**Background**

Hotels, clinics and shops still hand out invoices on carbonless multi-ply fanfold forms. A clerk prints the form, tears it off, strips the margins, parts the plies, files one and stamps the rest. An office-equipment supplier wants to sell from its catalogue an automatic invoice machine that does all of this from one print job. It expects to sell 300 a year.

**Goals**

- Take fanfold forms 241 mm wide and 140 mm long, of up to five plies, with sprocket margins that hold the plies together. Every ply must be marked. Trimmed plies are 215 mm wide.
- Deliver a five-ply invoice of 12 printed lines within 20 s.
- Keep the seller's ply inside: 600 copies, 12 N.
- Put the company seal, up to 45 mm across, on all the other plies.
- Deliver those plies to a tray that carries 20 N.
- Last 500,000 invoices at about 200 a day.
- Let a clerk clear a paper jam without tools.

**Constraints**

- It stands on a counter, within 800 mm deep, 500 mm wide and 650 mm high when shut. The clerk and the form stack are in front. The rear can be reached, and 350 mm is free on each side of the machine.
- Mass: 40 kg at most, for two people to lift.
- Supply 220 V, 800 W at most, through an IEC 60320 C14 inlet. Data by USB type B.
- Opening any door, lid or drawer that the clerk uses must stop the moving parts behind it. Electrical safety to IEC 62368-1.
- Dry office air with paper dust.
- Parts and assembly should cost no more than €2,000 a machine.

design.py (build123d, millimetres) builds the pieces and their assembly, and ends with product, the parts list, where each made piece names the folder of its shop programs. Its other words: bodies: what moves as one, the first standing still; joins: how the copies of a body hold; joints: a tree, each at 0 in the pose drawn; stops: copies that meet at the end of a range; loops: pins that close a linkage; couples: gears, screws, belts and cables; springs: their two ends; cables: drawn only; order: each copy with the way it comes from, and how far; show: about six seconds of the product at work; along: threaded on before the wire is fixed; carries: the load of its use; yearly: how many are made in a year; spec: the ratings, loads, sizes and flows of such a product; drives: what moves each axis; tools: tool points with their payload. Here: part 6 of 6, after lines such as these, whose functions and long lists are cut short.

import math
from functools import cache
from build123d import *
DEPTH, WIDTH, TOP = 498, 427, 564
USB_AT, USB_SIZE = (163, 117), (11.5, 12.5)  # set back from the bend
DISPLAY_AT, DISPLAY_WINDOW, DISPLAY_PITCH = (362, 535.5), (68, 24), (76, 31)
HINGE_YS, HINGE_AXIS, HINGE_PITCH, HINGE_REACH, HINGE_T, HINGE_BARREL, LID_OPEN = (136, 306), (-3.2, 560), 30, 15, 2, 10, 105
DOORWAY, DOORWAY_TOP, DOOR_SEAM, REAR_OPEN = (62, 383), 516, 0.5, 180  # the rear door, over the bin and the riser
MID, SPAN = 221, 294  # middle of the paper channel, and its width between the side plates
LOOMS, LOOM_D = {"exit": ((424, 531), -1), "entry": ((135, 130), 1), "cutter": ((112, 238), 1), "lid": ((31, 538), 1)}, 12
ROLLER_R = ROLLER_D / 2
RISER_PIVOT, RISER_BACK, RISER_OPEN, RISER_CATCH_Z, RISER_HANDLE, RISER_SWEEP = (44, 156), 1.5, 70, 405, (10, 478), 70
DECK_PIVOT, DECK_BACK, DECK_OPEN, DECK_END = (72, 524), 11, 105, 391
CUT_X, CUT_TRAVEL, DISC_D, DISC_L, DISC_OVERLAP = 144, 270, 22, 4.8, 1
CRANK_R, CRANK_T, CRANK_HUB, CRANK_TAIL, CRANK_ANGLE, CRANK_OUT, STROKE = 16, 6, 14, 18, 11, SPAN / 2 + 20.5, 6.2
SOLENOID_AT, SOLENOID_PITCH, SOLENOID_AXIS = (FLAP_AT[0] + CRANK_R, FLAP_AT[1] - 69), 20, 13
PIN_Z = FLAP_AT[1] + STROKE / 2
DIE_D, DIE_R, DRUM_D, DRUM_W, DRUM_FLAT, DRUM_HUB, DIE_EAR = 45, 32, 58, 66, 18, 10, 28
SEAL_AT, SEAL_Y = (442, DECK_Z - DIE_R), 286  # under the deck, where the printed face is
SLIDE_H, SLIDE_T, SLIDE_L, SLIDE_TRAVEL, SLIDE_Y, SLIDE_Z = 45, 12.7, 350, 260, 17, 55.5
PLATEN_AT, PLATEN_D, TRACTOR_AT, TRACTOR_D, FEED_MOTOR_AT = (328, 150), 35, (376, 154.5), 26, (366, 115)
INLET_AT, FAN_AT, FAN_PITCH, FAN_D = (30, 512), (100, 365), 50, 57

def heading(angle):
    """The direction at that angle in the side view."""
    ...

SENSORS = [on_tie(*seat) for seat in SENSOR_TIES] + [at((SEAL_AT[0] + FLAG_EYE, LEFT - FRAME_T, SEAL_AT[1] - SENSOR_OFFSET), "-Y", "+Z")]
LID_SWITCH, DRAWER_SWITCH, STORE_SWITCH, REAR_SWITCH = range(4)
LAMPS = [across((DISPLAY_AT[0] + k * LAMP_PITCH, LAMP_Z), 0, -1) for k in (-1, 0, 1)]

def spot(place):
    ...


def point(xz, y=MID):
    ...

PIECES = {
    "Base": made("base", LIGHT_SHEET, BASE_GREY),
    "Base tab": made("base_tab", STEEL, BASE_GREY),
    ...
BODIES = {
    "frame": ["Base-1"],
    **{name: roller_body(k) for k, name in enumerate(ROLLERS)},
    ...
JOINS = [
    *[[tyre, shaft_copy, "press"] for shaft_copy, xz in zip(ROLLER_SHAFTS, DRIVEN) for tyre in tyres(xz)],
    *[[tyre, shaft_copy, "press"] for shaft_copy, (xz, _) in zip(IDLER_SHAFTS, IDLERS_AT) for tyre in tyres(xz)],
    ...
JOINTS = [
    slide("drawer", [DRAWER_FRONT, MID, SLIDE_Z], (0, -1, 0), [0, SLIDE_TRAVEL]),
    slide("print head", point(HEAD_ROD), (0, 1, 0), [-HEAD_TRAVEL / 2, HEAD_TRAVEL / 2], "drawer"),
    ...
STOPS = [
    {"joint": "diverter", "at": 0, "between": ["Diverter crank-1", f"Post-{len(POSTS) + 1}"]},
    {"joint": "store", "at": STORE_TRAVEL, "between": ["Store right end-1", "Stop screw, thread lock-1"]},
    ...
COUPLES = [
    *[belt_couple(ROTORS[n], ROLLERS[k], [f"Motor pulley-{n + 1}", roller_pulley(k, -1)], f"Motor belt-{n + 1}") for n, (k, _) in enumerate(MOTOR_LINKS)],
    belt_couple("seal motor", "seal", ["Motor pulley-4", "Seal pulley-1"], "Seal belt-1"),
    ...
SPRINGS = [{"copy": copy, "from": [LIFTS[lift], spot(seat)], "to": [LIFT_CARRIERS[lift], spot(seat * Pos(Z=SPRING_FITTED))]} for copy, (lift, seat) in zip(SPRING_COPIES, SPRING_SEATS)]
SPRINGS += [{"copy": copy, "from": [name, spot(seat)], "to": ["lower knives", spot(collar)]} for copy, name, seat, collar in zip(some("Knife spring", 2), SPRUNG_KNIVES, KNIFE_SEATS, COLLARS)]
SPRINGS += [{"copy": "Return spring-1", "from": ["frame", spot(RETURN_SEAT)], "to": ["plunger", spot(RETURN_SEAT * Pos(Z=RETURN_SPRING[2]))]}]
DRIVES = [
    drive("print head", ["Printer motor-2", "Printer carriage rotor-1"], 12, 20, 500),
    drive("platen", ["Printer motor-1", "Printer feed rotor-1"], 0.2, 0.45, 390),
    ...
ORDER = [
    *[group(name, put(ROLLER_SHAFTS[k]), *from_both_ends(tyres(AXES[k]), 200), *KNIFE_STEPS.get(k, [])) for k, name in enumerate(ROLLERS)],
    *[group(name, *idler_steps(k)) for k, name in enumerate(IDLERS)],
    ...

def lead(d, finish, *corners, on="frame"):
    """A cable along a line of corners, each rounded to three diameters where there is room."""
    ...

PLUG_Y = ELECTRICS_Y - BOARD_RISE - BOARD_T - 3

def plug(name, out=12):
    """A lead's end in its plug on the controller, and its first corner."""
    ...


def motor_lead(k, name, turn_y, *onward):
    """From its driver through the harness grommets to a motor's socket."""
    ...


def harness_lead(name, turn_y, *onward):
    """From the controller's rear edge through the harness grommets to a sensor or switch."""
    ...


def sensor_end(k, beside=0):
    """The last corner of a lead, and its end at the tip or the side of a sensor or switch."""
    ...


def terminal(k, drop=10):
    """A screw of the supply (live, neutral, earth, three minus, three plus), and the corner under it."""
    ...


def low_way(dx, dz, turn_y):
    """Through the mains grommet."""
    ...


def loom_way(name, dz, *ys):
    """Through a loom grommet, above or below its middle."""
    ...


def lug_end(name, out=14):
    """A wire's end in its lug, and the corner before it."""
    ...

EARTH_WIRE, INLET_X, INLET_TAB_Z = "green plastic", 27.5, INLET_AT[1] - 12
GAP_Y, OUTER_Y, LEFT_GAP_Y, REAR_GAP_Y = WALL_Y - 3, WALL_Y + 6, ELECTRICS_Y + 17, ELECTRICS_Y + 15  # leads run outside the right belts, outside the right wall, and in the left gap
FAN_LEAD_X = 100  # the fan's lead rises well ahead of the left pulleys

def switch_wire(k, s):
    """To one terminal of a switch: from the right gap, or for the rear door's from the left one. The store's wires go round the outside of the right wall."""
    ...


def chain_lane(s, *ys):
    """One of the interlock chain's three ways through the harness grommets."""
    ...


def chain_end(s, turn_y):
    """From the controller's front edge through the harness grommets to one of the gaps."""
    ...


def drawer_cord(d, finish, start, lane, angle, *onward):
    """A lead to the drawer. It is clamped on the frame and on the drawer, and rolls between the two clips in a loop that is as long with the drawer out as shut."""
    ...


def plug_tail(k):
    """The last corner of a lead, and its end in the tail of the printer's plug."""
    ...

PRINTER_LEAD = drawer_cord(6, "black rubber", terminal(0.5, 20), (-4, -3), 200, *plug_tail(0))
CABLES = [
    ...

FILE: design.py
    # Its earth core comes from a stud, and runs inside the sheath to the printer's plug
    {"d": 2.4, "finish": EARTH_WIRE, "through": lead(2.4, "", *lug_end("to printer", 12), (50, 28, 22), (50, 28, 46), (58, 26.6, 44))["through"][:-1] + PRINTER_LEAD["through"][2:]},
    drawer_cord(4, "grey rubber", [(152, 24, USB_AT[1] - 22), (152, 24, 46)], (3, 4), 20, (190, 245, 104), (194.5, 207, 104), *plug_tail(1)),
    drawer_cord(2.8, EARTH_WIRE, [*lug_end("to drawer"), (144, 22, 20), (140, 22, 40)], (6, -1.5), 85, (196, 288, 85), (216, 288, 85), *lug_end("drawer", 17)[::-1]),
    lead(4, "grey rubber", *plug("usb", 13), (168, 24, 380), (168, 24, USB_AT[1] + 22)),
    *[lead(2.8, finish, *terminal(k), (terminal(k)[0][0], 5.5, 56), (146 + 4 * n, 5.5, 80), (146 + 4 * n, 5.5, 300), (164, 20, 350), *[(x, y, z + 5 * n - 2.5) for x, y, z in plug("supply", 9)[::-1]])
      for n, (k, finish) in enumerate(((8, "red plastic"), (5, "black plastic")))],
    lead(2.5, "black rubber", *terminal(5.5), *low_way(-4, 5, 50), (FAN_LEAD_X, 47, 70), (FAN_LEAD_X, 47, 250), (62, 47, 290), (62, 47, FAN_AT[1]),
         (FAN_AT[0] - 30, 47, FAN_AT[1])),
    motor_lead(0, "rising", 117.5), motor_lead(1, "separator", 117.5, (145.6, 117.5, 360)),
    motor_lead(2, "deck", 135, (160, 135, 385), (170, 135, 413), (215, 95, 413), (322, 95, 402)),
    motor_lead(3, "seal", 348, (150, 348, 413), (308, 348, 413), (308, 342, 438)),
    motor_lead(4, "cutter", 413.5, (105, 413.5, 164)),
    harness_lead("entry", GAP_Y, (88.5, GAP_Y, 280), (88.5, GAP_Y, LOOMS["entry"][0][1]), *loom_way("entry", 0, GAP_Y, 345), (133, 330, 159.5), (119, 312, 159.5), *sensor_end(0)),
    harness_lead("riser", 304, (40, 304, 304), *sensor_end(1)),
    harness_lead("pick", 304, (117, 304, 470), (117, 304, 496), *sensor_end(2)),
    harness_lead("ply", 310, (160, 310, 400), (193, 310, 440), (193, 310, 496), *sensor_end(3)),
    harness_lead("store", 338, (150, 338, 413), (292, 338, 413), (292, 338, 430), (284, 320, 447.5), *sensor_end(5)),
    harness_lead("home", GAP_Y, *loom_way("cutter", 1.5, GAP_Y, 87), *sensor_end(6, 1)),
    harness_lead("end", GAP_Y - 3, *loom_way("cutter", -1.5, GAP_Y - 3, 355), *sensor_end(7, -1)),
    harness_lead("drawer", GAP_Y, (114, GAP_Y, 92), (312, GAP_Y, 92), *sensor_end(len(SENSORS) + DRAWER_SWITCH, 1)),
    lead(2.5, "black rubber", *plug("exit", 75), (410, PLUG_Y, 545), *loom_way("exit", 0, 45, 310), (424, 310, 515.3), (408, 310, 515.3), *sensor_end(4)),
    lead(2.5, "black rubber", *plug("flag", 8), (472, PLUG_Y, 478), *sensor_end(8, -1)),
    lead(2.4, "red plastic", *chain_end(1, GAP_Y), *switch_wire(LID_SWITCH, 1)),
    lead(2.4, "red plastic", *switch_wire(LID_SWITCH, -1)[::-1], (140, GAP_Y, 350), (165, OUTER_Y, 290), *switch_wire(STORE_SWITCH, -1)),
    lead(2.4, "red plastic", *switch_wire(STORE_SWITCH, 1)[::-1], (316, OUTER_Y, 130), *switch_wire(DRAWER_SWITCH, 1)),
    lead(2.4, "red plastic", *switch_wire(DRAWER_SWITCH, -1)[::-1], (85, GAP_Y, 97.5), (85, GAP_Y, 262), *chain_lane(0, GAP_Y, REAR_GAP_Y + 1.5), *switch_wire(REAR_SWITCH, 1)),
    lead(2.4, "red plastic", *chain_end(-1, REAR_GAP_Y - 1.5), *switch_wire(REAR_SWITCH, -1)),
    lead(3, "black rubber", *plug("solenoid", 14), (205, 22, 484), (210, 22, SOLENOID_AT[1]), (210, 59, SOLENOID_AT[1]), (SOLENOID_AT[0] - 10, 59, SOLENOID_AT[1])),
    *[lead(2.5, "black rubber", *plug("lamps", 44 + 3 * k), (290, 30, 514 + 3 * k), (lamp.position.X - 15, 44, 514 + 3 * k), spot(lamp * Pos(Z=-44)), spot(lamp * Pos(Z=-36))) for k, lamp in enumerate(LAMPS)],
    lead(3, "grey rubber", *plug("display", 60), (DISPLAY_AT[0], PLUG_Y, DISPLAY_AT[1]), (DISPLAY_AT[0], 15, DISPLAY_AT[1])),
    lead(3, "white plastic", (262, 100, 94.6), (262, 100, 108), (366, 100, 108), (366, 79.5, 115), on="drawer"),
    lead(3, "white plastic", (260, 330, 94.6), (260, 330, 108), (260, 381, 112), (300, 381, 140), (310, 381, 250), (376, 381, 250), (376, 369.5, 250), on="drawer"),
    {"d": 1, "finish": "white plastic", "through": [*lead(1, "", (256, 326, 94.6), (256, 326, 112), (256, 384, 116), (296, 384, 144), (306, 384, 252), (328, 384, 252), (328, 235, 252), on="drawer")["through"],
                                                    ["print head", [PLATEN_AT[0], MID, 222], [0, 0, -1]]]},
]

SEAL_TURN = 360 * DIE_R / ROLLER_R  # of a roller, while the drum turns once
product = {
    "name": "Automated billing printer robot",
    "yearly": 300,
    "pieces": PIECES,
    "bodies": BODIES,
    "joins": JOINS,
    "joints": JOINTS,
    "stops": STOPS,
    "loops": [{"between": ["diverter", "plunger"], "at": point((SOLENOID_AT[0], PIN_Z), MID - CRANK_OUT - CRANK_T / 2), "axis": [0, 1, 0], "type": "slot", "along": heading(CRANK_ANGLE)}],
    "couples": COUPLES,
    "springs": SPRINGS,
    "drives": DRIVES,
    "cables": CABLES,
    "order": ORDER,
    "show": [
        {"light": True, "seconds": 0.2},
        {"move": {"print head": 100, "platen": 90}, "seconds": 0.4},
        {"move": {"print head": -100, "platen": 270, "rising transport": 315}, "seconds": 0.5},
        {"move": {"cutter": CUT_TRAVEL, "cutter disc": math.degrees(2 * CUT_TRAVEL / DISC_D), "print head": 0}, "seconds": 0.9},
        {"move": {"rising transport": 1800, "cutter": 0, "cutter disc": 0}, "seconds": 0.9},
        {"move": {"deck transport": SEAL_TURN, "backing roller": -SEAL_TURN, "seal": 360, "invoice": math.tau * DIE_R}, "seconds": 1.3, "steady": True},
        {"move": {"plunger": STROKE}, "seconds": 0.1},
        {"move": {"separator": 600, "deck transport": SEAL_TURN + 900}, "seconds": 0.6},
        {"move": {"plunger": 0}, "seconds": 0.1},
        {"move": {"lid": LID_OPEN, "rear door": REAR_OPEN, "drawer": SLIDE_TRAVEL, "store": 200}, "seconds": 1},
        {"move": {"deck door": DECK_OPEN, "riser door": RISER_OPEN, "cutter hatch": 90}, "seconds": 0.8},
    ],
    "tools": [{"on": "Seal die-1", "at": point((SEAL_AT[0], SEAL_AT[1] - DIE_R), SEAL_Y), "payload_kg": 0.01}],
    "carries": [{"on": ["Tray-1"], "newtons": 20}, {"on": ["Store box-1"], "newtons": 12}],
    "spec": {"size": [684, WIDTH, 592], "grams": 40000, "volts": 220, "watts": 800},
}
